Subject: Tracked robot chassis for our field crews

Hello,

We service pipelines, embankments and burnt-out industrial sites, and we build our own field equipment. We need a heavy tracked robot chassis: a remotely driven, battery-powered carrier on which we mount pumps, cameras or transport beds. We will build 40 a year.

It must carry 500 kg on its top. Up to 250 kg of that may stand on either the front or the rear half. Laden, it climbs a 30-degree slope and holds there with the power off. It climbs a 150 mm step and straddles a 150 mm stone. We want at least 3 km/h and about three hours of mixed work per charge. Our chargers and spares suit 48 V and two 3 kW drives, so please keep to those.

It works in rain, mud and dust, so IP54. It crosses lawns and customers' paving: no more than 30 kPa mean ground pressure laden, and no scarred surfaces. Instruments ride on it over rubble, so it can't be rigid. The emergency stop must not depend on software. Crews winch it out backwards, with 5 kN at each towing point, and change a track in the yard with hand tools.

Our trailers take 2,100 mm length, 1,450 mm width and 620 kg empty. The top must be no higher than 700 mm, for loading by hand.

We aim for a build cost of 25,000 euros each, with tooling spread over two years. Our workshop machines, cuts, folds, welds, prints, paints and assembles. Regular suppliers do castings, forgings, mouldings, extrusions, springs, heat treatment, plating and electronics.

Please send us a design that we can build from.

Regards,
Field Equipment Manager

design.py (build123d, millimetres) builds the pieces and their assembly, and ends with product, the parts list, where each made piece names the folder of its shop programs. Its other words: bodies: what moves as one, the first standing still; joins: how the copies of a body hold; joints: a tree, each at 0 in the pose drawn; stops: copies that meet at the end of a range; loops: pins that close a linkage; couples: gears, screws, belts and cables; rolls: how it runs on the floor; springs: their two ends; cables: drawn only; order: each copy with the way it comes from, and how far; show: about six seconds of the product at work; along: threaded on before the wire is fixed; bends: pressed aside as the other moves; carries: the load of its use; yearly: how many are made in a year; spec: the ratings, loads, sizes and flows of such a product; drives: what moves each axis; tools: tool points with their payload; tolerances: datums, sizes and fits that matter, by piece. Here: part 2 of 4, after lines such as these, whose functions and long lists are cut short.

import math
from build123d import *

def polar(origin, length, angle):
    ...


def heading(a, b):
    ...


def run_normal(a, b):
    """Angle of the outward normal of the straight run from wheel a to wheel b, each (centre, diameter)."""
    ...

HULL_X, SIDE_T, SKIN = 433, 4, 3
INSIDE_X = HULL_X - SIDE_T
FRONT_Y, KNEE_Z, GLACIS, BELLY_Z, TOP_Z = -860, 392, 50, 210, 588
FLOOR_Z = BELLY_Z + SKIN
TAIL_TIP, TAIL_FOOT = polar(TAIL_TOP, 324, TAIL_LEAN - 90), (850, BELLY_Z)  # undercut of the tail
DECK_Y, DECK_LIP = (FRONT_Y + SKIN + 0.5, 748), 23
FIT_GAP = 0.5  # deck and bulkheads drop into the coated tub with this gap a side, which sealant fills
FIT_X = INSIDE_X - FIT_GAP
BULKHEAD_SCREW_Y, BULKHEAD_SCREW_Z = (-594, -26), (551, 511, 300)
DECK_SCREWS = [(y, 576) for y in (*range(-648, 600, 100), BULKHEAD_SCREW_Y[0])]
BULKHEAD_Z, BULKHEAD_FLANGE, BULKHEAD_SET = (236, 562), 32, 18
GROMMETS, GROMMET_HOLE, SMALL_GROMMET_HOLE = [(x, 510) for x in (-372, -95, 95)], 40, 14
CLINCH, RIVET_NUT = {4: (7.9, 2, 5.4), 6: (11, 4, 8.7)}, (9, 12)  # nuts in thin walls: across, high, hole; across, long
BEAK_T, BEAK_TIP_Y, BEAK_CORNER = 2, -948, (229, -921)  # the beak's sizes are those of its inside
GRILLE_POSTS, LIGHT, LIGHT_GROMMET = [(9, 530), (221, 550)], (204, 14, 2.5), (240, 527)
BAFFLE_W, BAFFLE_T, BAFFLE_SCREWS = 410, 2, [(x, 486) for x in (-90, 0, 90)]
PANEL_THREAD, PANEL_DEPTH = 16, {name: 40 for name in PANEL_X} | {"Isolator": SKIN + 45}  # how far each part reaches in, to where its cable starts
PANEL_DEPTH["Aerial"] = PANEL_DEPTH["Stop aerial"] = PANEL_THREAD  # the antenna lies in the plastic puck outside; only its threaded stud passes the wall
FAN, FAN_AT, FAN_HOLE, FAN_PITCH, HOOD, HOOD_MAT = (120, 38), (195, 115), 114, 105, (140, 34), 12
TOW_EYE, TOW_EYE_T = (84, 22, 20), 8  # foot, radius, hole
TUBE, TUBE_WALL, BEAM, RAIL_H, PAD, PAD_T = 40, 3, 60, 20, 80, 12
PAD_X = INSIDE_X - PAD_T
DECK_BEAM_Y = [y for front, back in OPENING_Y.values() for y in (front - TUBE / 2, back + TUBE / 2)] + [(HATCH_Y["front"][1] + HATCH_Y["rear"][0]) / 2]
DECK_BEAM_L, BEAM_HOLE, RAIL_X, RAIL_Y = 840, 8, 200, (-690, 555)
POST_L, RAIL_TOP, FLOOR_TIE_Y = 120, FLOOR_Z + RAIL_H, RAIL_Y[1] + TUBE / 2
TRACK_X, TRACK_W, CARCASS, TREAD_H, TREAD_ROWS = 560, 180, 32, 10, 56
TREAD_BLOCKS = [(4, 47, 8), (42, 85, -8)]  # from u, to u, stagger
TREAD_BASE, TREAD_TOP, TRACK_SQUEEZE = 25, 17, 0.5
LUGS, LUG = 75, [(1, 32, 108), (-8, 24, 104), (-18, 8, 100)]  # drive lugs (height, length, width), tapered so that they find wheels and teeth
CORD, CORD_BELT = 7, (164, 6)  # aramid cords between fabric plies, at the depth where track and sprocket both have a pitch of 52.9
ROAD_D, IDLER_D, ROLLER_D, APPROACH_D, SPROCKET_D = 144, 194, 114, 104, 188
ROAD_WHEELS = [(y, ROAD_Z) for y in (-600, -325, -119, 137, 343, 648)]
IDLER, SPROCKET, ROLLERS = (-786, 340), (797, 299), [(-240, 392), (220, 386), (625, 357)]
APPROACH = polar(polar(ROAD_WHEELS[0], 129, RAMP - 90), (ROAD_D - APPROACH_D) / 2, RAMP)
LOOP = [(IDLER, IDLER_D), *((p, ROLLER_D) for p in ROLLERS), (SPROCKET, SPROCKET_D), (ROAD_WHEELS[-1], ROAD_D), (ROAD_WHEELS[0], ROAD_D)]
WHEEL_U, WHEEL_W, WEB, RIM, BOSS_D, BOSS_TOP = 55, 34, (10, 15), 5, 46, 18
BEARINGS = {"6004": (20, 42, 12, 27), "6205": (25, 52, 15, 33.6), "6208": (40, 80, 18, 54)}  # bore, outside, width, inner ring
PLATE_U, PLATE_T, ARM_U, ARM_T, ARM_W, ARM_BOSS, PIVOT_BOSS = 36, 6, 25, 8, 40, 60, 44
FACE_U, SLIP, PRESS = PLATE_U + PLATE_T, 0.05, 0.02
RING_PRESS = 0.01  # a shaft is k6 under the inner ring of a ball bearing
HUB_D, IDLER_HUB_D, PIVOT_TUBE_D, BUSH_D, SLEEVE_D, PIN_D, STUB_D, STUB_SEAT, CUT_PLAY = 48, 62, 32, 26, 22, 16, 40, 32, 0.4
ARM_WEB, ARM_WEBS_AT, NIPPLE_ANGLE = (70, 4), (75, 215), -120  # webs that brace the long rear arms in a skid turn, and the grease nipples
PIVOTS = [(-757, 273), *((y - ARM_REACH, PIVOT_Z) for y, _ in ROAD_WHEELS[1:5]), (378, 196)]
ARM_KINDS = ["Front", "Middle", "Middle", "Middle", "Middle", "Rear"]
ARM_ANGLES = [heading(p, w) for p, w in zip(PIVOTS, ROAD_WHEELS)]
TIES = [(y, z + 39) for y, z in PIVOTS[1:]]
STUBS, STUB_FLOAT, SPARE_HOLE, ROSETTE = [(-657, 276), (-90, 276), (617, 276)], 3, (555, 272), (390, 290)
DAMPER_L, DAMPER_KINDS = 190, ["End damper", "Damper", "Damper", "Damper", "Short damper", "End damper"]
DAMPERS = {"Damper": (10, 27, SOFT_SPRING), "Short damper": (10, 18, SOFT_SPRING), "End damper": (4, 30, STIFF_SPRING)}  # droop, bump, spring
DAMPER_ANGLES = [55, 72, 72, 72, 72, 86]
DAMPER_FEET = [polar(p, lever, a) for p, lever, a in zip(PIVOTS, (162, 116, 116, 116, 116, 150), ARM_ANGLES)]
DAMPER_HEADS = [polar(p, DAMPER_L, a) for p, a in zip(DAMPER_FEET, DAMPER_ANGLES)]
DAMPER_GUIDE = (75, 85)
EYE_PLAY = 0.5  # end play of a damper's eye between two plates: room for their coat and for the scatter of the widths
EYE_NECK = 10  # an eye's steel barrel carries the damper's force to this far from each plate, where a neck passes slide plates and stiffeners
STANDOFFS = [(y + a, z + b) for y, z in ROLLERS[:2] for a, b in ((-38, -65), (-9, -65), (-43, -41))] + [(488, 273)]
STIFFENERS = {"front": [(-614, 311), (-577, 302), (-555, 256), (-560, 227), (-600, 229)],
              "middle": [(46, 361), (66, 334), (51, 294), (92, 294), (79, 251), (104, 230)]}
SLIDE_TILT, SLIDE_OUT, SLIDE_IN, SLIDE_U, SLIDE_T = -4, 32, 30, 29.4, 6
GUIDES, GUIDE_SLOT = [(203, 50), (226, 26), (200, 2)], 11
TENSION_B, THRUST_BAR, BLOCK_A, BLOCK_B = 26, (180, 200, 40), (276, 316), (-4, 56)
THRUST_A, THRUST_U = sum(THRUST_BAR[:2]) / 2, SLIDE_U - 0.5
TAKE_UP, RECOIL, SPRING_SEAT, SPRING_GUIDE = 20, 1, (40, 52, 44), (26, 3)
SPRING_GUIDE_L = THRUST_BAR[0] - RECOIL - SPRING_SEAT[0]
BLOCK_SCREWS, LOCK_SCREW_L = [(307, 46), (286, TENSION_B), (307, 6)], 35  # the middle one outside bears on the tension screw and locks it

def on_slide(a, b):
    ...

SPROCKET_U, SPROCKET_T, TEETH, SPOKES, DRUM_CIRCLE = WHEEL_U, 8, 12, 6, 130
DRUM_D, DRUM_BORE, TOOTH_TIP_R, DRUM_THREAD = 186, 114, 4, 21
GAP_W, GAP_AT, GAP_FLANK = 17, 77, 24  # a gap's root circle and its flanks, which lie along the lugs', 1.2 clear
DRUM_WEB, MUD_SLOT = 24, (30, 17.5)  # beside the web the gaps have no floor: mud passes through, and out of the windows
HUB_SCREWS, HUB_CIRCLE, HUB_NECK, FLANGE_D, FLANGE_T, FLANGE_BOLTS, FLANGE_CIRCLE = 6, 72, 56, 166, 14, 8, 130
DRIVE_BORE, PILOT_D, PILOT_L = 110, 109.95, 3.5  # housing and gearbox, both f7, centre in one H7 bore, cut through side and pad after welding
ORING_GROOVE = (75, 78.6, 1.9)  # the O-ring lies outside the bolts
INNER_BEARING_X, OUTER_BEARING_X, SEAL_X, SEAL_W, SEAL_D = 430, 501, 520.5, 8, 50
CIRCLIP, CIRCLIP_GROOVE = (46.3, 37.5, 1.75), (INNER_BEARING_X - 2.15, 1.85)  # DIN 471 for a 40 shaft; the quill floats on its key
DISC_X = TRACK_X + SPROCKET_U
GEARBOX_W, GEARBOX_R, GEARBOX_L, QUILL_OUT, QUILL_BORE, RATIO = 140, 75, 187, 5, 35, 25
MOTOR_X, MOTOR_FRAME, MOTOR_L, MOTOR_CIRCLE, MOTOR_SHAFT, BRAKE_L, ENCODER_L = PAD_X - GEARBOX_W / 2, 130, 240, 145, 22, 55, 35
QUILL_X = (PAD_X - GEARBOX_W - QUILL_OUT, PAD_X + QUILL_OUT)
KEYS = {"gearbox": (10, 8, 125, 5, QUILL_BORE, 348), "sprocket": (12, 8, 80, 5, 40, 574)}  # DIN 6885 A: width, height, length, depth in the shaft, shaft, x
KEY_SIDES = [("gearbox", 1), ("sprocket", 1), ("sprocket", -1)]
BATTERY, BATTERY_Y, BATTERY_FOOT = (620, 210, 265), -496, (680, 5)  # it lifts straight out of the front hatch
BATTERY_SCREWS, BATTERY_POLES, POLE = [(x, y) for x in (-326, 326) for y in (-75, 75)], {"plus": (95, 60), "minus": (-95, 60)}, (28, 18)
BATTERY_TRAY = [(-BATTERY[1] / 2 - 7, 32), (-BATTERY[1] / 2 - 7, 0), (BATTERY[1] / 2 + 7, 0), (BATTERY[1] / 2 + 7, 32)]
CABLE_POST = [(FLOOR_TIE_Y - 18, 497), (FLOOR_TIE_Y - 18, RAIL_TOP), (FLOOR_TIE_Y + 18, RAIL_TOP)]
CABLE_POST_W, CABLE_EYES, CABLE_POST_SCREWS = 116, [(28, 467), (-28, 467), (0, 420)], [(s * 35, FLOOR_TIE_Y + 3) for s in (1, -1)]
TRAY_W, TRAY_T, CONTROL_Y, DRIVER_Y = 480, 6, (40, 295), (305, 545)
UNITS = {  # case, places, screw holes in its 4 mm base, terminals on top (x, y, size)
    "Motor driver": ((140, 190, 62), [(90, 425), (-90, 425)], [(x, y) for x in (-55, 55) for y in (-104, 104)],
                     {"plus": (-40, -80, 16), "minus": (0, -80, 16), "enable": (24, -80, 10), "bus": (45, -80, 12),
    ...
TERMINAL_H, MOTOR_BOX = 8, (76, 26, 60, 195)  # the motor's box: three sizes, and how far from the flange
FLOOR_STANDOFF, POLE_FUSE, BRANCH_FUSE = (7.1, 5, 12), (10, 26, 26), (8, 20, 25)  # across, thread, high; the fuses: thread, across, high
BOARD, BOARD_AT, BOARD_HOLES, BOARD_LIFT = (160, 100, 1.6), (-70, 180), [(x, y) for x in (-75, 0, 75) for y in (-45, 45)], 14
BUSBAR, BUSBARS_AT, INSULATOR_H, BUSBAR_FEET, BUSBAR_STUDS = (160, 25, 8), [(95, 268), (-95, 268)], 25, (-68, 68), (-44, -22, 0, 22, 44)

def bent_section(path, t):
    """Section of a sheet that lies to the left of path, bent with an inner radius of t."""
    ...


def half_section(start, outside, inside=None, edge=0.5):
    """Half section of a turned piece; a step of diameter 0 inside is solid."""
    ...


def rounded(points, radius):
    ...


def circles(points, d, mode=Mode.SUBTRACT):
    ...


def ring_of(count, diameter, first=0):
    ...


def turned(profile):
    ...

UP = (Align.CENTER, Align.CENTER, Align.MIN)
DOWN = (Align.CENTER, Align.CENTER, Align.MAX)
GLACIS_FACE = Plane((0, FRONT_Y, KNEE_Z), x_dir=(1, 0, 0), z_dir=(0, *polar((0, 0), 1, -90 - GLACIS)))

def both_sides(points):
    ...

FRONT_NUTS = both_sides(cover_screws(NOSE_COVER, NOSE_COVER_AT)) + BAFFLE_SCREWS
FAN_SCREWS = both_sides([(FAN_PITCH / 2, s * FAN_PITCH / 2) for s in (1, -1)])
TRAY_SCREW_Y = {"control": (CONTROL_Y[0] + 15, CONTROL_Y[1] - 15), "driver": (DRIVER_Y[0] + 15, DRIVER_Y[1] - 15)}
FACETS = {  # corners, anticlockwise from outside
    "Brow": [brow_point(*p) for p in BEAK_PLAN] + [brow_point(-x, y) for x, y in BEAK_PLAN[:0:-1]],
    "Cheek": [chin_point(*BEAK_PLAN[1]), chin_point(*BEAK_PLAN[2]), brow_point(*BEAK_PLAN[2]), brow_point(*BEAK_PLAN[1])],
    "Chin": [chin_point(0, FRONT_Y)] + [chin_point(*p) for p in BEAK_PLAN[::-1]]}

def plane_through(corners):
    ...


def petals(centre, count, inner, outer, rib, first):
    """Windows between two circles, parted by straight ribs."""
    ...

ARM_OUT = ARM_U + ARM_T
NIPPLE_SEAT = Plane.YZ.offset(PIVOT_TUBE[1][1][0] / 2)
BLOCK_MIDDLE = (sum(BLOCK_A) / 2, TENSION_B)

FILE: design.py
def make_tension_block():
    """Takes the thrust of the tension screw"""
    with BuildPart() as block:
        Box(BLOCK_A[1] - BLOCK_A[0], BLOCK_B[1] - BLOCK_B[0], 2 * PLATE_U)
        Cylinder(8.15, 100, rotation=(0, 90, 0), mode=Mode.SUBTRACT)
        with Locations(*[(a - BLOCK_MIDDLE[0], b - TENSION_B, s * PLATE_U) for a, b in BLOCK_SCREWS for s in (1, -1)]):
            Hole(3, 14)
        with Locations((BLOCK_SCREWS[1][0] - BLOCK_MIDDLE[0], 0)):
            Hole(3)
    return block.part


# ================================================================ tracks
def track_runs():
    """For each wheel of the loop: centre, radius, and the normals at which the track meets and leaves it."""
    leave = [run_normal(a, b) for a, b in zip(LOOP, LOOP[1:] + LOOP[:1])]
    return [(c, d / 2, leave[k] + (leave[k - 1] - leave[k]) % 360, leave[k]) for k, (c, d) in enumerate(LOOP)]


def track_stations(count):
    """Evenly spaced along the cords, from the back of the sprocket: the point on the inner face, and its normal."""
    runs, legs = track_runs(), []
    for (c, r, meet, leave), (c2, r2, _, _) in zip(runs, runs[1:] + runs[:1]):
        legs += [(math.radians(meet - leave) * (r + CORD), c, r, meet, True), (math.dist(polar(c, r, leave), polar(c2, r2, leave)), c, r, leave, False)]
    total, back = sum(leg[0] for leg in legs), next(k for k, leg in enumerate(legs) if leg[1] == SPROCKET)
    first = sum(leg[0] for leg in legs[:back]) + math.radians(legs[back][3] % 360) * (SPROCKET_D / 2 + CORD)
    stations = []
    for k in range(count):
        s = (first + k * total / count) % total
        for length, c, r, normal, curved in legs:
            if s <= length:
                normal -= math.degrees(s / (r + CORD)) * curved
                stations.append((polar(polar(c, r, normal), s * (not curved), normal - 90), normal))
                break
            s -= length
    return stations


def track_loop(depth):
    runs = track_runs()
    with BuildSketch() as loop:
        with BuildLine():
            for (c, r, meet, leave), (c2, r2, _, _) in zip(runs, runs[1:] + runs[:1]):
                ThreePointArc(*[polar(c, r + depth, a) for a in (meet, (meet + leave) / 2, leave)])
                Line(polar(c, r + depth, leave), polar(c2, r2 + depth, leave))
        make_face()
    return loop.sketch


def tread_row(stagger):
    root, tip = CARCASS - 3, CARCASS + TREAD_H + 0.5
    corners = [(stagger - TREAD_BASE / 2, root), (stagger + TREAD_BASE / 2, root), (stagger + TREAD_TOP / 2, tip), (stagger - TREAD_TOP / 2, tip)]
    with BuildSketch() as blocks:
        for p, normal in track_stations(TREAD_ROWS):
            Polygon(*[polar(polar(p, t, normal - 90), n, normal) for t, n in corners], align=None)
    return blocks.sketch & track_loop(CARCASS + TREAD_H)


def on_track(count):
    return [Plane((*p, 0), x_dir=(*polar((0, 0), 1, normal - 90), 0), z_dir=(*polar((0, 0), 1, normal), 0)) for p, normal in track_stations(count)]


def drive_lug():
    with BuildPart() as lug:
        for height, *size in LUG:
            with BuildSketch(Plane.XY.offset(height)):
                Rectangle(*size)
        loft(ruled=True)
    return lug.part


def make_cord_belt():
    width, thickness = CORD_BELT
    with BuildPart() as belt:
        extrude(track_loop(CORD + thickness / 2), width / 2, both=True)
        extrude(track_loop(CORD - thickness / 2), width / 2, both=True, mode=Mode.SUBTRACT)
    return belt.part


def make_track():
    """Natural rubber, pressed in one piece round the cord belt."""
    lug = drive_lug()
    with BuildPart() as track:
        extrude(track_loop(CARCASS), TRACK_W / 2, both=True)
        extrude(track_loop(-TRACK_SQUEEZE), TRACK_W / 2, both=True, mode=Mode.SUBTRACT)
        with Locations(*on_track(LUGS)):
            add(lug)
        for near, far, stagger in TREAD_BLOCKS:
            blocks = tread_row(stagger)
            for start in (near, -far):
                extrude(Plane.XY.offset(start) * blocks, far - near, dir=(0, 0, 1))
        add(make_cord_belt(), mode=Mode.SUBTRACT)
        with Locations(*on_track(2 * LUGS)[9::38]):
            Cylinder(2, 2 * CORD - CORD_BELT[1] + 2, mode=Mode.SUBTRACT)  # marks of the pins that hold the cords in the mould
    return track.part


# ================================================================ drives
DRUM_BLANK = (-SPROCKET_U, [(DRUM_D, SPROCKET_U)], [(DRUM_BORE, SPROCKET_U)])
DRUM_PLACES, HUB_PLACES = ring_of(SPOKES, DRUM_CIRCLE, 180 / TEETH), ring_of(HUB_SCREWS, HUB_CIRCLE, 180 / HUB_SCREWS)
BOLT_PLACES = ring_of(FLANGE_BOLTS, FLANGE_CIRCLE, 180 / FLANGE_BOLTS)
BIG_W = BEARINGS["6208"][2]
HOUSING_END_X = SEAL_X + SEAL_W + 3
HUB_FACE_X, HUB_END_X = HOUSING_END_X + 1.5, DISC_X + SPROCKET_T
OUTPUT_HOUSING = (PAD_X + PILOT_L + 1.5, [(PILOT_D, HULL_X), (FLANGE_D, HULL_X + FLANGE_T), (96, HOUSING_END_X)],
                  [(80 - PRESS, INNER_BEARING_X + BIG_W), (72, OUTER_BEARING_X), (80 - PRESS, HOUSING_END_X)])
OUTPUT_SHAFT = (QUILL_X[0] + 2, [(QUILL_BORE - 0.03, QUILL_X[1] + 2), (40 + RING_PRESS, INNER_BEARING_X + BIG_W), (48, OUTER_BEARING_X),
                                 (40 + RING_PRESS, OUTER_BEARING_X + BIG_W), (39.97, HUB_END_X - 2)],
                [(0, HUB_END_X - 32), (12, HUB_END_X - 2)])
SPROCKET_HUB = (HUB_FACE_X, [(92, DISC_X), (HUB_NECK, HUB_END_X + 0.5)], [(40, HUB_END_X + 0.5)])  # the keys end before the neck
SHAFT_SPACER = (OUTER_BEARING_X + BIG_W, [(SEAL_D, HUB_FACE_X)], [(40.02, HUB_FACE_X)])  # clamped between bearing and hub; the seal runs on it
END_WASHER = (0, [(HUB_NECK, 6)], [(13, 6)])
HUB_COUNTERBORE, SEAL_WASHER, LOCK_WASHER = (14, 10), (16, 10.7, 1.5), (19.5, 13, 2)


def make_sprocket_disc():
    with BuildPart() as disc:
        with BuildSketch():
            Circle(SPROCKET_D / 2)
            Circle((HUB_NECK + CUT_PLAY) / 2, mode=Mode.SUBTRACT)
            circles(DRUM_PLACES, 8.4)
            circles(HUB_PLACES, 8)
            with PolarLocations(0, SPOKES, -180 / TEETH):
                add(rounded([(47, -8), (60, -19), (80, -10), (80, 10), (60, 19), (47, 8)], 4), mode=Mode.SUBTRACT)
            with PolarLocations(0, SPOKES, 180 / TEETH):
                add(rounded([(74, 0), (87, -13), (87, 13)], 2), mode=Mode.SUBTRACT)
        extrude(amount=SPROCKET_T)
    return disc.part


def make_sprocket_ring():
    with BuildPart() as ring:
        with BuildSketch():
            Circle(SPROCKET_D / 2)
            Circle(DRUM_BORE / 2 - 3, mode=Mode.SUBTRACT)
            circles(ring_of(TEETH, 2 * GAP_AT - 10), GAP_W)  # mud ports
            circles(DRUM_PLACES, 8.4)
        extrude(amount=SPROCKET_T)
    return ring.part


def drum_outline():
    root = polar((0, 0), GAP_W / 2, 90 + GAP_FLANK)
    mouth = polar(root, DRUM_D / 2 - GAP_AT + GAP_W / 2, GAP_FLANK)
    with BuildSketch() as gap:
        with BuildLine():
            ThreePointArc(root, (-GAP_W / 2, 0), (root[0], -root[1]))
            Polyline((root[0], -root[1]), (mouth[0], -mouth[1]), mouth, root)
        make_face()
    with BuildSketch() as outline:
        Circle(DRUM_D / 2)
        with PolarLocations(GAP_AT, TEETH):
            add(gap.sketch, mode=Mode.SUBTRACT)
        fillet([v for v in outline.vertices() if math.hypot(v.X, v.Y) > GAP_AT], TOOTH_TIP_R)
    return outline.sketch


def make_sprocket_drum():
    """Twelve bars on a middle web, which push the track's lugs at their roots and over their whole width."""
    with BuildPart() as drum:
        revolve(half_section(*DRUM_BLANK), Axis.Z)
        extrude(drum_outline(), SPROCKET_U, both=True, mode=Mode.INTERSECT)
        for way in (1, -1):
            with BuildSketch(Plane.XY.offset(way * DRUM_WEB / 2)):
                with PolarLocations(GAP_AT - MUD_SLOT[0] / 2, TEETH):
                    Rectangle(*MUD_SLOT)
            extrude(amount=way * SPROCKET_U, mode=Mode.SUBTRACT)
        with Locations(*[Plane((x, y, way * SPROCKET_U), z_dir=(0, 0, way)) for x, y in DRUM_PLACES for way in (1, -1)]):
            Cylinder(4, DRUM_THREAD, align=DOWN, mode=Mode.SUBTRACT)
    return drum.part


def keyway_top(which):
    _, height, _, depth, shaft, _ = KEYS[which]
    return shaft / 2 - depth + height + 0.3


def keyway(width, top, start, end):
    """A keyway toward +X through a bore along Z."""
    with Locations((top / 2, 0, (start + end) / 2)):
        Box(top, width, end - start, mode=Mode.SUBTRACT)


def make_sprocket_hub():
    with BuildPart() as hub:
        revolve(half_section(*SPROCKET_HUB), Axis.Z)
        with Locations((0, 0, HUB_FACE_X)):  # two keyways
            Box(2 * keyway_top("sprocket"), KEYS["sprocket"][0], HUB_END_X + 1 - HUB_FACE_X, align=UP, mode=Mode.SUBTRACT)
        with Locations(*[Plane((x, y, HUB_FACE_X), z_dir=(0, 0, -1)) for x, y in HUB_PLACES]):
            CounterBoreHole(4.5, HUB_COUNTERBORE[0] / 2, HUB_COUNTERBORE[1], DISC_X - HUB_FACE_X)
    return hub.part


def key_seat(which, side):
    _, _, _, depth, shaft, x = KEYS[which]
    return Plane((side * (shaft / 2 - depth), 0, x), x_dir=(0, 0, 1), z_dir=(side, 0, 0))


def make_output_shaft():
    with BuildPart() as shaft:
        revolve(half_section(*OUTPUT_SHAFT), Axis.Z)
        with BuildSketch(Plane.XY.offset(CIRCLIP_GROOVE[0])):
            Circle(CIRCLIP[0] / 2)
            Circle(CIRCLIP[1] / 2, mode=Mode.SUBTRACT)
        extrude(amount=CIRCLIP_GROOVE[1], mode=Mode.SUBTRACT)
        for which, side in KEY_SIDES:
            width, height, length = KEYS[which][:3]
            with BuildSketch(key_seat(which, side)):
                SlotOverall(length, width)
            extrude(amount=height, mode=Mode.SUBTRACT)
    return shaft.part


def make_output_housing():
    inner, outer, depth = ORING_GROOVE
    with BuildPart() as body:
        revolve(half_section(*OUTPUT_HOUSING), Axis.Z)
        with BuildSketch(Plane.XY.offset(HULL_X)):
            Circle(outer)
            Circle(inner, mode=Mode.SUBTRACT)
        extrude(amount=depth, mode=Mode.SUBTRACT)
        with Locations(*[(x, y, HULL_X) for x, y in BOLT_PLACES]):
            Hole(5.5, FLANGE_T)
    return body.part


def make_shaft_spacer():
    return turned(SHAFT_SPACER)


def make_end_washer():
    return turned(END_WASHER)


# ================================================================ trays and board
def make_battery_tray():
    with BuildPart() as tray:
        extrude(Plane.YZ * bent_section(BATTERY_TRAY, SKIN), BATTERY_FOOT[0] / 2 + 5, both=True)
        with BuildSketch():
            circles(BATTERY_SCREWS, CLINCH[6][2], Mode.ADD)
            RectangleRounded(320, 150, 30)
        extrude(amount=SKIN, mode=Mode.SUBTRACT)
    return tray.part


def make_cable_post():
    """The leads from the tail are tied in its grommets."""
    with BuildPart() as post:
        extrude(Plane.YZ * bent_section(CABLE_POST, SKIN), CABLE_POST_W / 2, both=True)
        with BuildSketch(Plane.XZ.offset(-CABLE_POST[0][0])):
            circles(CABLE_EYES, GROMMET_HOLE, Mode.ADD)
            with Locations((0, RAIL_TOP + 95)):
                RectangleRounded(70, 110, 20)
        extrude(amount=-SKIN, mode=Mode.SUBTRACT)
        with Locations(*[(x, y, RAIL_TOP) for x, y in CABLE_POST_SCREWS]):
            Hole(3.3, SKIN)
    return post.part


def unit_screws(names):
    return [(x + a, y + b) for name in names for x, y in UNITS[name][1] for a, b in UNITS[name][2]]


DRIVER_UNITS = ["Motor driver", "Brake chopper"]
CONTROL_UNITS = [name for name in UNITS if name not in (*DRIVER_UNITS, "Brake resistor")]
INSULATORS = [(x + a, y) for x, y in BUSBARS_AT for a in BUSBAR_FEET]
BOARD_POSTS = [(BOARD_AT[0] + x, BOARD_AT[1] + y) for x, y in BOARD_HOLES]


def tray(which, span, holes):
    with BuildPart() as plate:
        with BuildSketch():
            with Locations((0, sum(span) / 2)):
                RectangleRounded(TRAY_W, span[1] - span[0], 8)
            circles(both_sides([(RAIL_X, y) for y in TRAY_SCREW_Y[which]]), 6.6)
            for points, d in holes:
                circles(points, d)
        extrude(amount=TRAY_T)
    return plate.part


def make_control_tray():
    return tray("control", CONTROL_Y, [(unit_screws(CONTROL_UNITS), 5), (INSULATORS, 6), (BOARD_POSTS, 4.2)])


def make_driver_plate():
    return tray("driver", DRIVER_Y, [(unit_screws(DRIVER_UNITS), 5)])


def make_busbar():
    with BuildPart() as bar:
        with BuildSketch():
            Rectangle(*BUSBAR[:2])
            circles([(x, 0) for x in BUSBAR_FEET], 6.6)
            circles([(x, 0) for x in BUSBAR_STUDS], 8)
        extrude(amount=BUSBAR[2])
    return bar.part


def make_control_board():
    with BuildPart() as board:
        with BuildSketch():
            Rectangle(*BOARD[:2])
            circles(BOARD_HOLES, 3.2)
        extrude(amount=BOARD[2])
    return board.part


# ================================================================ bought parts
HEADS = {"ISO4762": {3: (5.5, 3, 2.5), 4: (7, 4, 3), 5: (8.5, 5, 4), 6: (10, 6, 5), 8: (13, 8, 6), 10: (16, 10, 8)},  # across, high, key
         "ISO7380": {6: (10.5, 3.3, 4), 8: (14, 4.4, 5), 10: (17.5, 5.5, 6)}, "ISO10642": {4: (8.96, 2.48, 2.5), 5: (11.2, 3.1, 3)},
         "ISO4017": {6: (10, 4, 0), 8: (13, 5.3, 0), 10: (16, 6.4, 0), 12: (18, 7.5, 0), 16: (24, 10, 0)}}


def hexagon(across, start=0):
    with BuildSketch(Plane.XY.offset(start)) as outline:
        RegularPolygon(across / 2, 6, major_radius=False)
    return outline.sketch


def make_screw(kind, d, length):
    across, high, key = HEADS[kind][d]
    with BuildPart() as screw:
        Cylinder(d / 2, length, align=DOWN)
        if kind == "ISO4017":
            extrude(hexagon(across), high)
        elif kind == "ISO10642":
            Cone(d / 2, across / 2, high, align=DOWN)
        elif kind == "ISO7380":
            Cone(across / 2, 0.3 * across, high, align=UP)
        else:
            Cylinder(across / 2, high, align=UP)
        if key:
            extrude(hexagon(key, 0 if kind == "ISO10642" else high), -0.55 * high, mode=Mode.SUBTRACT)
    return screw.part


def make_tapping_screw():
    return turned((-13, [(4.2, 0), (8, 3.4)]))


def make_nut(d, across, height, total=None):
    with BuildPart() as nut:
        extrude(hexagon(across), height)
        Cylinder(0.47 * across, total or height, align=UP)
        Hole(d / 2)
    return nut.part


def make_flange_nut():
    with BuildPart() as nut:
        revolve(half_section(0, [(34.5, 3), (22.5, 16)]), Axis.Z)
        extrude(hexagon(24), 13)
        Hole(8)
    return nut.part


def make_clinch_nut(d):
    across, high, hole = CLINCH[d]
    return turned((-0.9, [(hole, 0), (across, high)], [(d, high)], 0))


def make_rivet_nut():
    """The collar that it forms under the wall is left out"""
    return turned((0, [RIVET_NUT], [(7, 5), (6, RIVET_NUT[1])], 0.3))


def make_grease_nipple():
    with BuildPart() as nipple:
        revolve(half_section(-5.5, [(6, 0), (4.5, 5), (6.5, 8)], edge=0.6), Axis.Z)
        extrude(hexagon(7), 3)
    return nipple.part


def make_ring(outside, bore, width):
    with BuildPart() as ring:
        Cylinder(outside / 2, width, align=UP)
        Hole(bore / 2)
    return ring.part


def make_circlip():
    with BuildPart() as clip:
        add(make_ring(*CIRCLIP))
        Box(CIRCLIP[0], 5, CIRCLIP[2], align=(Align.MIN, Align.CENTER, Align.MIN), mode=Mode.SUBTRACT)
    return clip.part


def make_inner_ring(size):
    bore, _, width, ring = BEARINGS[size]
    return turned((0, [(ring, width)], [(bore, width)], 0.6))


def make_outer_ring(size):
    _, outside, width, ring = BEARINGS[size]
    return turned((0, [(outside, width)], [(ring + 0.1, width)], 0.6))


def make_o_ring():
    with BuildPart() as ring:
        Torus(ORING_GROOVE[0] + 1.25, 1.25)
    return ring.part


def make_key(which):
    width, height, length = KEYS[which][:3]
    with BuildPart() as key:
        with BuildSketch():
            SlotOverall(length, width)
        extrude(amount=height)
    return key.part


def damper_eye(z, width):
    with Locations(Plane((0, 0, z), z_dir=(1, 0, 0))):
        Cylinder(12, width - 2 * EYE_NECK)
        Cylinder(8, width - EYE_PLAY)
        Hole(5.1)


def make_damper_body(kind):
    (guide, room), spring = DAMPER_GUIDE, DAMPERS[kind][2]
    seat = spring["seats"][1]
    with BuildPart() as body:
        revolve(half_section(guide, [(28, seat), (spring["outer"], seat + 6), (20, DAMPER_L - 9)], [(12.1, room), (22, 150), (0, DAMPER_L - 9)]), Axis.Z)
        damper_eye(DAMPER_L, 2 * PLATE_U)
    return body.part


def make_damper_rod(kind):
    droop, bump, spring = DAMPERS[kind]
    seat, piston = spring["seats"][0], DAMPER_GUIDE[1] + droop
    with BuildPart() as rod:
        revolve(half_section(9, [(18, seat - 5), (spring["outer"], seat), (27, DAMPER_GUIDE[0] - bump), (12, piston), (21.9, piston + 12)]), Axis.Z)
        damper_eye(0, 2 * ARM_U)
    return rod.part


def make_damper_spring(kind):
    spring = DAMPERS[kind][2]
    return make_ring(spring["outer"], spring["outer"] - 2 * spring["wire"], spring["seats"][1] - spring["seats"][0])


MOTOR_FACE = Plane((-GEARBOX_L, 0, MOTOR_X), x_dir=(0, 0, 1), z_dir=(-1, 0, 0))  # on the gearbox, whose Z is the output axis
MOTOR_SCREWS = ring_of(4, MOTOR_CIRCLE, 45)
CROWN = (MOTOR_X + 16, MOTOR_X + 36)


def make_gearbox_case():
    with BuildPart() as case:
        with BuildSketch(Plane.XY.offset(PAD_X - GEARBOX_W)):
            Circle(GEARBOX_R)
            with Locations((-70, 0)):
                RectangleRounded(140, 2 * GEARBOX_R - 1, 12)
        extrude(amount=GEARBOX_W)
        with Locations((0, 0, PAD_X)):
            Cylinder(PILOT_D / 2, PILOT_L, align=UP)
        with Locations(MOTOR_FACE):
            Cylinder(58, 50, align=DOWN)
            Box(MOTOR_FRAME, MOTOR_FRAME, 18, align=DOWN)
            Cylinder(55.05, 5, align=DOWN, mode=Mode.SUBTRACT)
            Cylinder(20.05, 110, align=DOWN, mode=Mode.SUBTRACT)
            Cylinder(16, 150, align=DOWN, mode=Mode.SUBTRACT)
            with Locations((0, 0, -69.9)):
                Cylinder(26.05, 30.2, align=DOWN, mode=Mode.SUBTRACT)
            with Locations(*MOTOR_SCREWS):
                Cylinder(4, 18, align=DOWN, mode=Mode.SUBTRACT)
        with Locations((0, 0, MOTOR_X - 25)):
            Cylinder(66, CROWN[1] - MOTOR_X + 25.2, align=UP, mode=Mode.SUBTRACT)
        Hole(25.05, 2 * PAD_X)
        with Locations(*[(x, y, PAD_X) for x, y in BOLT_PLACES]):
            Cylinder(5, 20, align=DOWN, mode=Mode.SUBTRACT)
    return case.part


def make_gearbox_quill():
    with BuildPart() as quill:
        revolve(half_section(QUILL_X[0], [(50, MOTOR_X - 24.8), (60, CROWN[0]), (128, CROWN[1]), (50, QUILL_X[1])], [(QUILL_BORE, QUILL_X[1])]), Axis.Z)
        keyway(KEYS["gearbox"][0], keyway_top("gearbox"), *QUILL_X)
    return quill.part


def make_gearbox_pinion():
    with BuildPart() as pinion:
        revolve(half_section(-145, [(30, -109.8), (40, -100), (52, -70), (40, -8)], [(0, -58), (MOTOR_SHAFT + 0.03, -8)]), Axis.Z)
        keyway(6, MOTOR_SHAFT / 2 + 2.8, -58, -8)
    return pinion.part


def make_motor_stator():
    with BuildPart() as stator:
        Box(MOTOR_FRAME, MOTOR_FRAME, 14, align=UP)
        with BuildSketch() as frame:
            Rectangle(MOTOR_FRAME, MOTOR_FRAME)
            chamfer(frame.vertices(), 40)
        extrude(amount=MOTOR_L)
        Cylinder(55, 4, align=DOWN)
        with Locations((0, MOTOR_FRAME / 2, MOTOR_BOX[3])):
            Box(MOTOR_BOX[0], 2 * MOTOR_BOX[1], MOTOR_BOX[2])
        with Locations((0, 0, 25)):
            Cylinder(36, MOTOR_L - 50, align=UP, mode=Mode.SUBTRACT)
        Hole(12.55, 2 * MOTOR_L)
        with Locations(*MOTOR_SCREWS):
            Hole(4.5, 14)
    return stator.part


def make_motor_rotor():
    with BuildPart() as rotor:
        revolve(half_section(-55, [(MOTOR_SHAFT, -6), (25, 25.2), (70, MOTOR_L - 25.2), (25, MOTOR_L + 20), (100, MOTOR_L + 30), (15, MOTOR_L + BRAKE_L + ENCODER_L - 8)]), Axis.Z)
        with Locations((MOTOR_SHAFT / 2 - 0.5, 0, -32)):
            Box(6, 6, 40)
    return rotor.part


def make_motor_brake():
    with BuildPart() as brake:
        revolve(half_section(MOTOR_L, [(122, MOTOR_L + BRAKE_L)], [(30, MOTOR_L + 19.7), (104, MOTOR_L + 30.3), (20, MOTOR_L + BRAKE_L)]), Axis.Z)
        with Locations((0, 85, MOTOR_L + 10)):  # the lever that releases it for towing
            Box(14, 56, 8)
    return brake.part


def make_motor_encoder():
    end = MOTOR_L + BRAKE_L + ENCODER_L
    return turned((MOTOR_L + BRAKE_L, [(58, end)], [(15.1, end - 6), (0, end)]))


def make_battery():
    with BuildPart() as pack:
        Box(*BATTERY, align=UP)
        fillet(pack.edges().filter_by(Axis.Z), 10)
        Box(BATTERY_FOOT[0], BATTERY[1], BATTERY_FOOT[1], align=UP)
        with Locations(*BATTERY_SCREWS):
            Hole(3.5, BATTERY_FOOT[1])
        with Locations(*[(x, y, BATTERY[2]) for x, y in BATTERY_POLES.values()]):
            Cylinder(POLE[0] / 2, POLE[1], align=UP)
            Cylinder(POLE_FUSE[0] / 2, POLE[1], align=UP, mode=Mode.SUBTRACT)
        with Locations(*[(s * 0.4 * BATTERY[0], 0, BATTERY[2]) for s in (1, -1)]):  # handles
            Box(16, 130, 40, align=UP)
            Box(16, 106, 28, align=UP, mode=Mode.SUBTRACT)
    return pack.part


def make_unit(name):
    size, _, holes, terminals = UNITS[name]
    base = [max(size[k], 2 * max(p[k] for p in holes) + 14) for k in (0, 1)]
    with BuildPart() as unit:
        Box(*base, 4, align=UP)
        if name == "Contactor":
            Cylinder(size[0] / 2, size[2], align=UP)
        else:
            Box(*size, align=UP)
        if name == "Motor driver":
            with Locations((0, 0, size[2])):
                with GridLocations(12, 0, 11, 1):
                    Box(7, size[1] - 70, 24, mode=Mode.SUBTRACT)
        for x, y, across in terminals.values():
            with Locations((x, y, size[2])):
                Box(across, across, TERMINAL_H, align=UP)
        with Locations(*holes):
            Hole(2.75, 4)
    return unit.part


PANEL_HEADS = {"Aerial": [(46, 14)], "Stop aerial": [(46, 14)], "Charging socket": [(32, 4), (27, 18)], "Voltmeter": [(30, 10)], "Stop button": [(30, 4), (22, 18), (40, 30)], "Power switch": [(26, 3), (18, 6)],
               "Reset button": [(26, 3), (18, 6)], "Payload gland": [(30, 5), (22, 12), (27, 28)]}


def make_panel_part(name):
    if name == "Isolator":
        return turned((-PANEL_DEPTH[name], [(60, -SKIN), (22, 14), (18, 42)]))
    contacts = [] if name in ("Aerial", "Stop aerial") else [(19, -PANEL_THREAD)]
    return turned((-PANEL_DEPTH[name], [*contacts, (22, 0), *PANEL_HEADS[name]]))


def make_light():
    with BuildPart() as bar:
        Box(*LIGHT, align=UP)
    return bar.part


def make_grommet(hole, bore):
    return turned((-3, [(1.2 * hole, 0), (hole, SKIN), (1.2 * hole, SKIN + 3)], [(bore, SKIN + 3)]))


def sealant(y, z, screws):
    """The bed between a flange and the hull's side, gunned in before the screws are set."""
    with BuildPart() as bed:
        with BuildSketch():
            with Locations((y[0], z[0])):
                Rectangle(y[1] - y[0], z[1] - z[0], align=Align.MIN)
            circles(screws, 6.6)
        extrude(amount=FIT_GAP)
    return bed.part


def make_deck_sealant():
    return sealant(DECK_Y, (TOP_Z - DECK_LIP, TOP_Z - 2 * SKIN), DECK_SCREWS)

def make_bulkhead_sealant():
    return sealant((2 * SKIN, BULKHEAD_FLANGE), BULKHEAD_Z, [(BULKHEAD_SET, z) for z in BULKHEAD_SCREW_Z])


def make_drain_valve():
    """Its lips are drawn shut."""
    return turned((-10, [(10, -2), (17, 0), (SMALL_GROMMET_HOLE, SKIN), (SMALL_GROMMET_HOLE + 1.5, SKIN + 2)], [(0, -8), (6, SKIN + 2)]))


def make_stud_fuse(d, across, high):
    return turned((-BUSBAR[2], [(d, 0), (across, high)]))


def make_fan():
    size, depth = FAN
    with BuildPart() as fan:
        with BuildSketch():
            RectangleRounded(size, size, 6)
            add(petals((0, 0), 7, 24, FAN_HOLE / 2, 10, 0), mode=Mode.SUBTRACT)
            circles(FAN_SCREWS, 4.4)
        extrude(amount=depth)
    return fan.part


def make_filter_hood():
    """Open at its lower edge."""
    size, depth = HOOD
    with BuildPart() as hood:
        with BuildSketch():
            RectangleRounded(size, size, 8)
        extrude(amount=depth)
        Cylinder(FAN_HOLE / 2, HOOD_MAT, align=UP, mode=Mode.SUBTRACT)
        Cylinder(FAN_HOLE / 2 - 4, depth - 2, align=UP, mode=Mode.SUBTRACT)
        with Locations((0, 4, HOOD_MAT + 2)):
            Box(size - 8, size, depth - HOOD_MAT - 4, align=UP, mode=Mode.SUBTRACT)
        with Locations(*FAN_SCREWS):
            Cylinder(2, 11, align=UP, mode=Mode.SUBTRACT)
    return hood.part


def make_hood_mat():
    return turned((0, [(FAN_HOLE, HOOD_MAT)], None, 0))


def make_insulator():
    return turned((-TRAY_T, [(6, 0), (24, INSULATOR_H)], [(0, INSULATOR_H - 10), (6, INSULATOR_H)]))


# ================================================================ where everything goes, and in which order
PLACES, BODIES, JOINS, JOINTS, STOPS, LOOPS, COUPLES, SPRINGS, DRIVES, ORDER = {}, {"hull": []}, [], [], [], [], [], [], [], []
X, Y, Z = Vector(1, 0, 0), Vector(0, 1, 0), Vector(0, 0, 1)


def listed(v):
    return [round(c, 4) + 0 for c in v]


def put(piece, place, body="hull"):
    PLACES.setdefault(piece, []).append(place.location if isinstance(place, Plane) else place)
    BODIES.setdefault(body, []).append(name := f"{piece}-{len(PLACES[piece])}")
    return name


def step(copies, way=None, travel=60):
    return {"put": copies if isinstance(copies, list) else [copies]} | ({"from": listed(way), "travel": travel} if way else {})


def winding(copies, *moves):
    """A step whose way in has several straight moves, from its place outward."""
    return {"put": copies if isinstance(copies, list) else [copies], "path": [listed(move) for move in moves]}


def join(kind, copy, *others):
    JOINS.extend([copy, other, kind] for other in others)


def group(name, steps, way, travel):
    return [{"group": name, "steps": steps}, step("@" + name, way, travel)]


def spot(s, u, p):
    return Vector(s * (TRACK_X + u), *p)


def across(s, p, u=0, out=1, turn=0):
    """A round piece on side s at (y, z), its own Z pointing outward (out = 1) or inward."""
    return Plane(spot(s, u, p), x_dir=(0, *polar((0, 0), 1, turn)), z_dir=(s * out, 0, 0))


def flatwise(s, u, t, p=(0, 0), turn=0):
    """A plate drawn in the side view, lying from u outward."""
    return Plane((min(s * (TRACK_X + u), s * (TRACK_X + u + t)), *p), x_dir=(0, *polar((0, 0), 1, turn)), z_dir=(1, 0, 0))


def mirrored(plane, lift=0):
    """The same plate on the other side of the hull, turned over."""
    flip = lambda v: Vector(-v.X, v.Y, v.Z)
    return Plane(flip(plane.origin + plane.z_dir * lift), x_dir=flip(plane.x_dir), z_dir=-flip(plane.z_dir))


def hinge(name, on, at, axis=X, **more):
    JOINTS.append({"name": name, "type": "hinge", "on": on, "moves": name, "at": listed(at), "axis": listed(axis)} | more)


def clinch(sheet, d, places):
    """Gives the step that presses nuts into one face of a sheet."""
    nuts = [put(f"Clinch nut M{d}", place) for place in places]
    join("press", sheet, *nuts)
    return step(nuts, places[0].z_dir, 10)


def rivet_nuts(tube, places):
    nuts = [put("Rivet nut", Plane((*p, RAIL_TOP), z_dir=-Z)) for p in places]
    join("crimp", tube, *nuts)
    return nuts


def bedded(sheet, piece, y=0):
    """Gives the step that fills the gap at each side of a sheet; the screws carry the load."""
    beds = [put(piece, flatwise(s, FIT_X - TRACK_X, FIT_GAP, (y, 0))) for s in (1, -1)]
    for bed, side in zip(beds, ("Hull side-1", "Hull side-2")):
        join("glue", bed, sheet, side)
    return step(beds) | {"in_place": "poured"}


def inside_nose(p, depth, way=1):
    return Plane((p[0], FRONT_Y + depth, p[1]), z_dir=way * Y)


def weld_tub():
    belly = put("Belly", Location())
    ORDER.extend([step(belly), clinch(belly, 4, [inside_nose(p, SKIN) for p in FRONT_NUTS if p not in BAFFLE_SCREWS]), clinch(belly, 4, [inside_nose(p, 0, -1) for p in BAFFLE_SCREWS])])
    standoffs = [put("Floor standoff", Pos(*p, BELLY_Z)) for p in unit_screws(["Brake resistor"])]
    join("press", belly, *standoffs)
    ORDER.append(step(standoffs, -Z, 20))
    sides, pads, rails = {}, {}, []
    for s in (1, -1):
        sides[s] = put("Hull side", flatwise(s, INSIDE_X - TRACK_X, SIDE_T))
        pads[s] = [put("Stub pad", flatwise(s, PAD_X - TRACK_X, PAD_T, p)) for p in STUBS[:2]] + [put("Drive pad", flatwise(s, PAD_X - TRACK_X, PAD_T))]
        stubs = [put("Frame stub", across(s, p)) for p in STUBS]
        join("weld", sides[s], belly, *pads[s], *stubs)
        join("weld", belly, pads[s][2])
        for pad, stub in zip(pads[s], stubs):
            join("weld", pad, stub)
        ORDER.extend([step(sides[s], s * X), winding(pads[s][:2], -s * 20 * X, 400 * Z), winding(pads[s][2], -s * 20 * X, -160 * Y, 400 * Z), step(stubs, s * X)])
    beams = [put("Cross beam", Plane((0, *p), x_dir=Y, z_dir=X)) for p in STUBS[:2]]
    beams.append(put("Floor tie", Plane((0, FLOOR_TIE_Y, FLOOR_Z + RAIL_H / 2), x_dir=Y, z_dir=X)))
    for k, beam in enumerate(beams):
        join("weld", beam, pads[1][k], pads[-1][k])
    for s in (1, -1):
        rails.append(put("Floor rail", Plane((s * RAIL_X, sum(RAIL_Y) / 2, FLOOR_Z + RAIL_H / 2), x_dir=X, z_dir=-Y)))
    join("weld", belly, beams[-1], *rails)
    tray = put("Battery tray", Pos(0, BATTERY_Y, RAIL_TOP))
    join("weld", tray, *rails)
    ORDER.extend([step(rails, Z, 400), step(beams, Z, 400),
                  *group("battery tray", [step(tray), clinch(tray, 6, [Plane((x, BATTERY_Y + y, RAIL_TOP), z_dir=-Z) for x, y in BATTERY_SCREWS])], Z, 400)])
    for s in (1, -1):
        posts = [put("Post", Pos(s * (INSIDE_X - TUBE / 2), y, TOP_Z - SKIN - TUBE - POST_L / 2)) for y in DECK_BEAM_Y]
        join("weld", sides[s], *posts)
        ORDER.append(step(posts, Z, 400))
    brow, guard = put("Brow", plane_through(FACETS["Brow"])), put("Nose guard", GLACIS_FACE)
    undercut = heading(TAIL_TIP, TAIL_FOOT)
    eyes = [put("Tow eye", flatwise(s, PAD_X - TRACK_X, TOW_EYE_T, polar(TAIL_TIP, math.dist(TAIL_TIP, TAIL_FOOT) / 2, undercut), undercut)) for s in (1, -1)]
    join("weld", belly, brow, guard, *eyes)  # the brow's seam is dressed flush, for the coaming lies over it
    ORDER.extend([step(eyes, Y), step(guard, GLACIS_FACE.z_dir), step(brow, -Y, 120)])
    for s in (1, -1):
        chin, cheek = [put(name, plane_through(FACETS[name]) if s > 0 else mirrored(plane_through(FACETS[name]), BEAK_T)) for name in ("Chin", "Cheek")]
        join("weld", chin, belly, cheek)
        join("weld", cheek, brow)
        ORDER.extend([step(chin, -Z, 120), step(cheek, -Y, 120)])
    nuts = [nut for s, rail in zip((1, -1), rails) for nut in rivet_nuts(rail, [(s * RAIL_X, y) for pair in TRAY_SCREW_Y.values() for y in pair])]
    ORDER.append(step(nuts + rivet_nuts(beams[-1], CABLE_POST_SCREWS), Z, 20))


def wheel_station(s, name, carrier, housing, p, kind, size="6004"):
    """Bearings, live axle, discs and nuts in one housing. Gives the steps for the bearings and axle, and the discs and nuts by side."""
    width, out, disc = BEARINGS[size][2], s * X, "Return roller" if kind == "roller" else f"{kind.title()} wheel"
    shaft = put("Wheel axle" if size == "6004" else "Idler axle", across(s, p), name)
    rings, discs, nuts = {}, {}, {}
    for way in (1, -1):
        seat = across(s, p, way * (WHEEL_U - width), way)
        rings[way] = [put(f"Bearing {size} inner ring", seat, name), put(f"Bearing {size} outer ring", seat, carrier)]
        join("press", rings[way][0], shaft)
        discs[way] = put(disc, across(s, p, way * WHEEL_U, way, 20), name)
        nuts[way] = put("Wheel nut", across(s, p, way * (WHEEL_U + BOSS_TOP), way), name)
    join("press", rings[-1][1], housing)
    hinge(name, carrier, spot(s, 0, p))
    side, number, rim = name.split()[0], 1 + (s < 0), discs[s]
    COUPLES.append({"follows": name, "drive": f"{side} sprocket", "between": [rim, f"Sprocket disc-{number}"], "belt": f"Track-{number}"})
    return [step(rings[-1], -out, 30), step(shaft, out, 160), step(rings[1], out, 60)], discs, nuts


def swing(k, stroke):
    """How far arm k turns when its damper is shortened by stroke."""
    lever, span = math.dist(PIVOTS[k], DAMPER_FEET[k]), math.dist(PIVOTS[k], DAMPER_HEADS[k])
    opening = lambda length: math.degrees(math.acos((lever ** 2 + span ** 2 - length ** 2) / (2 * lever * span)))
    return round(opening(DAMPER_L) - opening(DAMPER_L - stroke), 2)


def suspension_arm(s, side, k):
    """Gives the steps that build the arm and fit its damper, the damper's head bolt and nut, and its wheel stations."""
    name, out, kind = f"{side} arm {k + 1}", s * X, DAMPER_KINDS[k]
    droop, bump, spring = DAMPERS[kind]
    plates = [put(f"{ARM_KINDS[k]} arm plate", flatwise(s, u, ARM_T, PIVOTS[k], ARM_ANGLES[k]), name) for u in (-ARM_OUT, ARM_U)]
    on_pivot, way = across(s, PIVOTS[k], turn=ARM_ANGLES[k] + NIPPLE_ANGLE), Vector(0, *polar((0, 0), 1, ARM_ANGLES[k]))
    pivot, nipple = put("Pivot tube", on_pivot, name), put("Grease nipple", on_pivot.location * NIPPLE_SEAT.location, name)
    webs = [put("Arm web", Plane(spot(s, 0, PIVOTS[k]) + way * at, x_dir=way, z_dir=X.cross(way)).offset(-ARM_WEB[1] / 2), name) for at in ARM_WEBS_AT if ARM_KINDS[k] == "Rear"]
    carried = [(f"{side} road wheel {k + 1}", ROAD_WHEELS[k], "road")] + [(f"{side} approach wheel", APPROACH, "approach")] * (k == 0)
    hubs = [put("Hub tube", across(s, p), name) for _, p, _ in carried]
    bushes = [put("Bush", across(s, PIVOTS[k], 0, way), name) for way in (1, -1)]
    for plate in plates:
        join("weld", plate, pivot, *hubs, *webs)
    join("press", pivot, *bushes)
    hinge(name, "hull", spot(s, 0, PIVOTS[k]), range=[swing(k, -droop), swing(k, bump)], holds_by="load")  # the ground presses it against its spring
    stations = [wheel_station(s, wheel, name, hub, p, disc) for (wheel, p, disc), hub in zip(carried, hubs)]
    steps = [step(plates[0]), step([pivot, *hubs, *webs], out), step(plates[1], out), step(bushes[0], out, 30), step(bushes[1], -out, 30), step(nipple, on_pivot.x_dir, 20)]
    steps += [one for station in stations for one in station[0]]

    case, rod, along = f"{side} damper {k + 1}", f"{side} damper rod {k + 1}", Vector(0, *polar((0, 0), 1, DAMPER_ANGLES[k]))
    foot, head = spot(s, 0, DAMPER_FEET[k]), spot(s, 0, DAMPER_HEADS[k])
    place, seats = Plane(foot, x_dir=X, z_dir=along), spring["seats"]
    unit = [put(f"{kind} body", place, case), put(f"{kind} rod", place, rod), put(f"{kind} spring", place.offset(seats[0]), rod)]
    hinge(case, "hull", head)
    JOINTS.append({"name": rod, "type": "slide", "on": case, "moves": rod, "at": listed(foot), "axis": listed(along), "range": [-droop, bump]})
    LOOPS.append({"between": [rod, name], "at": listed(foot), "axis": listed(X)})
    SPRINGS.append({"copy": unit[2], "from": [rod, listed(foot + along * seats[0])], "to": [case, listed(foot + along * seats[1])]})
    STOPS.extend({"joint": name, "at": swing(k, stroke), "between": unit[:2]} for stroke in (-droop, bump))
    low = [put("Damper foot bolt", across(s, DAMPER_FEET[k], ARM_OUT), name), put("Lock nut M10", across(s, DAMPER_FEET[k], -ARM_OUT, -1), name)]
    high = [put("Damper head bolt", across(s, DAMPER_HEADS[k], FACE_U)), put("Lock nut M10", across(s, DAMPER_HEADS[k], -FACE_U, -1))]
    steps += [step(unit, along, 80), step(low[0], out, 100), step(low[1], -out, 30)]
    return group(name, steps, -out, 150), high, stations


def tensioner(s, side):
    """Gives the steps that fit the slide with its spring and screw, the screws that go in from each side, and the idler's station."""
    name, nut, screw, out, along = f"{side} idler slide", f"{side} thrust bar", f"{side} tension screw", s * X, Vector(0, *polar((0, 0), 1, SLIDE_TILT))
    on_screw = lambda a: Plane(spot(s, 0, on_slide(a, TENSION_B)), x_dir=X, z_dir=along)
    tube = put("Idler housing", across(s, IDLER), name)
    plates = [put("Slide plate", flatwise(s, u, SLIDE_T, IDLER, SLIDE_TILT), name) for u in (-SLIDE_U - SLIDE_T, SLIDE_U)]
    seat, guide = put("Spring seat", on_screw(SPRING_SEAT[0]), name), put("Spring guide", on_screw(SPRING_SEAT[0] + SPRING_GUIDE_L / 2), name)
    join("weld", seat, guide)
    for plate in plates:
        join("weld", plate, tube, seat)
    spring, bar = put("Tension spring", on_screw(SPRING_SEAT[1]), name), put("Thrust bar", flatwise(s, 0, 0, on_slide(THRUST_A, TENSION_B), SLIDE_TILT), nut)
    pins = [put("Guide screw", across(s, on_slide(THRUST_A, TENSION_B), way * THRUST_U, way), nut) for way in (1, -1)]
    block = put("Tension block", flatwise(s, 0, 0, on_slide(*BLOCK_MIDDLE), SLIDE_TILT))
    bolt = put("Tension screw", on_screw(BLOCK_A[1]), screw)
    nuts = [put("Jam nut M16", on_screw(BLOCK_A[0] - 0.2 - 8 * k), screw) for k in (1, 2)]
    station = wheel_station(s, f"{side} idler", name, tube, IDLER, "idler", "6205")
    lock = put("Lock screw", across(s, on_slide(*BLOCK_SCREWS[1]), LOCK_SCREW_L + 8))
    hinge(screw, "hull", on_screw(BLOCK_A[1]).origin, along, range=[-SLIDE_IN * 180, SLIDE_OUT * 180], holds_by=[lock, bolt])
    for body, on, span in ((nut, "hull", [-SLIDE_OUT, SLIDE_IN]), (name, nut, [-TAKE_UP, RECOIL])):
        JOINTS.append({"name": body, "type": "slide", "on": on, "moves": body, "at": listed(on_screw(THRUST_A).origin), "axis": listed(along), "range": span})
    JOINTS[-1] |= {"holds_by": "load", "after": {screw: -TAKE_UP * 180}}  # the track presses the slide against its spring, and lets it out only when slack
    COUPLES.append({"follows": nut, "drive": screw, "ratio": -1 / 180, "between": [bar, bolt]})
    SPRINGS.append({"copy": spring, "from": [name, listed(on_screw(SPRING_SEAT[1]).origin)], "to": [nut, listed(on_screw(THRUST_BAR[0]).origin)]})
    STOPS.extend([{"joint": name, "at": -TAKE_UP, "between": [plates[1], pins[0]]}, {"joint": name, "at": RECOIL, "between": [guide, bar]}])
    screws = {way: [put("Guide screw", across(s, on_slide(*p), way * (SLIDE_U + SLIDE_T), way), name) for p in GUIDES]
              + [put("Frame screw", across(s, on_slide(*p), way * FACE_U, way)) for p in BLOCK_SCREWS[::1 + (way > 0)]] + [lock] * (way > 0) for way in (1, -1)}
    spindle = [step(block), step(bolt, along, 180), step(nuts[0], -along, 160), step(nuts[1], -along, 160)]
    steps = [step(seat), step(guide, along, 20), step(plates[0], -out), step(tube, out), step(plates[1], out), *station[0],
             step(spring, along, 200), step(bar, along, 80), step(pins[0], out, 20), step(pins[1], -out, 20), *group(screw, spindle, along, 110)]
    return group(name, steps, -out, 150), screws, station


def side_frame(s, side):
    """Built on the bench, lying on its outer plate, and then slid on the hull's three stubs. Gives the steps for the outer discs, which follow the track."""
    out = s * X
    outer, inner = put("Lattice plate", flatwise(s, PLATE_U, PLATE_T)), put("Lattice plate", flatwise(s, -FACE_U, PLATE_T))
    ribs = [put(f"{which.title()} stiffener", flatwise(s, PLATE_U - PLATE_T, PLATE_T)) for which in STIFFENERS]
    rib_screws = [put("Stiffener screw", across(s, p, FACE_U)) for points in STIFFENERS.values() for p in points]
    pins = [put("Capped pin", across(s, p)) for p in PIVOTS + TIES] + [put("Cap plug", across(s, SPARE_HOLE))]
    sleeves = [put("Sleeve", across(s, p)) for p in PIVOTS + TIES]
    plug_nut, pin_nuts = put("Pin nut", across(s, SPARE_HOLE, PLATE_U, -1)), [put("Pin nut", across(s, p, -FACE_U, -1)) for p in PIVOTS + TIES]
    spacers, standoffs = [put("Stub spacer", across(s, p)) for p in STUBS], [put("Standoff", across(s, p)) for p in STANDOFFS]
    join("weld", outer, *spacers)
    standoff_screws = {way: [put("Frame screw", across(s, p, way * FACE_U, way)) for p in STANDOFFS] for way in (1, -1)}
    steps = [step(outer), step(spacers, -out, 20), step(ribs, -out, 20), step(rib_screws, out, 20), step(standoffs, -out, 110), step(standoff_screws[1], out, 30),
             step(pins, out, 110), step(plug_nut, -out, 20), step(sleeves, -out, 110)]
    stations, head_bolts = [], []
    for k in range(len(PIVOTS)):
        built, bolt, carried = suspension_arm(s, side, k)
        steps, stations, head_bolts = steps + built, stations + carried, head_bolts + [bolt]
    for k, p in enumerate(ROLLERS):
        tube = put("Roller housing", across(s, p))
        stations.append(wheel_station(s, f"{side} roller {k + 1}", "hull", tube, p, "roller"))
        steps += group(f"{side} roller {k + 1}", [step(tube), *stations[-1][0]], -out, 150)
    built, screws, idler = tensioner(s, side)
    stations.append(idler)
    steps += [*built, step(inner, -out, 80), step(pin_nuts, -out, 20), step([bolt for bolt, _ in head_bolts], out, 110), step([nut for _, nut in head_bolts], -out, 20)]
    steps += [step(screws[1], out, 30), step(screws[-1] + standoff_screws[-1], -out, 30)]
    steps += [step([station[k][-1] for station in stations], -out, 50) for k in (1, 2)]
    ORDER.extend(group(f"{side} side frame", steps, out, 200))
    ORDER.append(step([put("Frame bolt", across(s, p)) for p in STUBS], out, 50))
    return [step([station[k][1] for station in stations], out, 50) for k in (1, 2)]


def track_drive(s, side):
    name, rotor, out = f"{side} sprocket", f"{side} rotor", s * X
    axis = across(s, SPROCKET, -TRACK_X)
    on_axis = lambda x, p=(0, 0), way=1: Plane(axis.from_local_coords((*p, x)), x_dir=Y, z_dir=way * out)
    body, shaft = put("Output housing", axis), put("Output shaft", axis, name)
    rings = [[put("Bearing 6208 inner ring", on_axis(x), name), put("Bearing 6208 outer ring", on_axis(x))] for x in (INNER_BEARING_X, OUTER_BEARING_X)]
    seal, o_ring = put("Shaft seal", on_axis(SEAL_X)), put("Flange O-ring", on_axis(HULL_X + ORING_GROOVE[2] / 2))
    spacer, clip = put("Shaft spacer", axis, name), put("Circlip", on_axis(CIRCLIP_GROOVE[0]), name)
    keys = [put(f"{which.title()} key", axis.location * key_seat(which, way).location, name) for which, way in KEY_SIDES]
    join("snap", clip, shaft)
    join("press", shaft, rings[0][0], rings[1][0], *keys)
    join("press", body, rings[0][1], rings[1][1], seal)
    ORDER.extend(group(f"{side} output", [step(body), step(rings[0], -out, 30), step(shaft, out, 320), step(rings[1], out, 80),
                                          step(clip, -out, 170), step(spacer, out, 110), step(seal, out, 110), step(o_ring, -out, 180),
                                          step(keys[:2], Y, 20), step(keys[2], -Y, 20)], out, 200))
    face = Plane(axis.from_local_coords(MOTOR_FACE.origin), x_dir=X, z_dir=-Y)
    gearbox = [put("Gearbox case", axis), put("Gearbox quill", axis, name), put("Gearbox pinion", face, rotor)]
    motor = [put("Motor stator", face), put("Motor rotor", face, rotor), put("Motor brake", face), put("Motor encoder", face)]
    screws = [put("Motor screw", face.location * Pos(*p, 14)) for p in MOTOR_SCREWS]
    ORDER.extend([{"group": f"{side} gearmotor", "steps": [step(gearbox), step(motor, -Y, 80), step(screws, -Y, 40)]},
                  winding(f"@{side} gearmotor", -160 * out, 20 * Z, -150 * Y, 400 * Z),
                  step([put("Seal washer", on_axis(HULL_X + FLANGE_T, p)) for p in BOLT_PLACES], out, 20),
                  step([put("Flange bolt", on_axis(HULL_X + FLANGE_T + SEAL_WASHER[2], p)) for p in BOLT_PLACES], out, 60)])
    shaft_end = {"End washer": 0, "Lock washer": END_WASHER[1][0][1], "End bolt": END_WASHER[1][0][1] + LOCK_WASHER[2]}
    disc, ring, hub = put("Sprocket disc", on_axis(DISC_X), name), put("Sprocket ring", on_axis(TRACK_X - SPROCKET_U - SPROCKET_T), name), put("Sprocket hub", axis, name)
    drum = put("Sprocket drum", on_axis(TRACK_X), name)
    outer = [put("Drum screw", on_axis(HUB_END_X, p), name) for p in DRUM_PLACES]
    inner = [put("Drum screw", on_axis(TRACK_X - SPROCKET_U - SPROCKET_T, p, -1), name) for p in DRUM_PLACES]
    screws = [put("Hub screw", on_axis(HUB_FACE_X + HUB_COUNTERBORE[1], p, -1), name) for p in HUB_PLACES]
    ORDER.extend(group(name, [step(disc), step(hub, -out, 20), step(screws, -out, 100), step(drum, -out, 100), step(outer, out, 20), step(ring, -out, 20),
                              step(inner, -out, 20)], out, 140))
    ORDER.extend(step(put(piece, on_axis(HUB_END_X + 0.5 + x), name), out, 40) for piece, x in shaft_end.items())
    hinge(name, "hull", spot(s, 0, SPROCKET))
    hinge(rotor, "hull", face.origin, Y)
    COUPLES.append({"follows": rotor, "drive": name, "ratio": s * RATIO, "between": gearbox[:0:-1], "unit": True})
    DRIVES.append({"joint": name, "by": motor[:2], "rated": 320, "peak": 580, "speed": 550, "brake": True})
    track, cords = put("Track", flatwise(s, 0, 0)), put("Cord belt", flatwise(s, 0, 0))
    join("overmould", track, cords)
    ORDER.append({"group": f"{side} track", "steps": [step(cords), step(track) | {"in_place": "poured"}]})  # the rubber is laid up as sheet and press-cured
    ORDER.append(step(f"@{side} track") | {"in_place": "opened"})  # it is endless: hooked over the sprocket, and slid on the inner discs with the idler drawn back
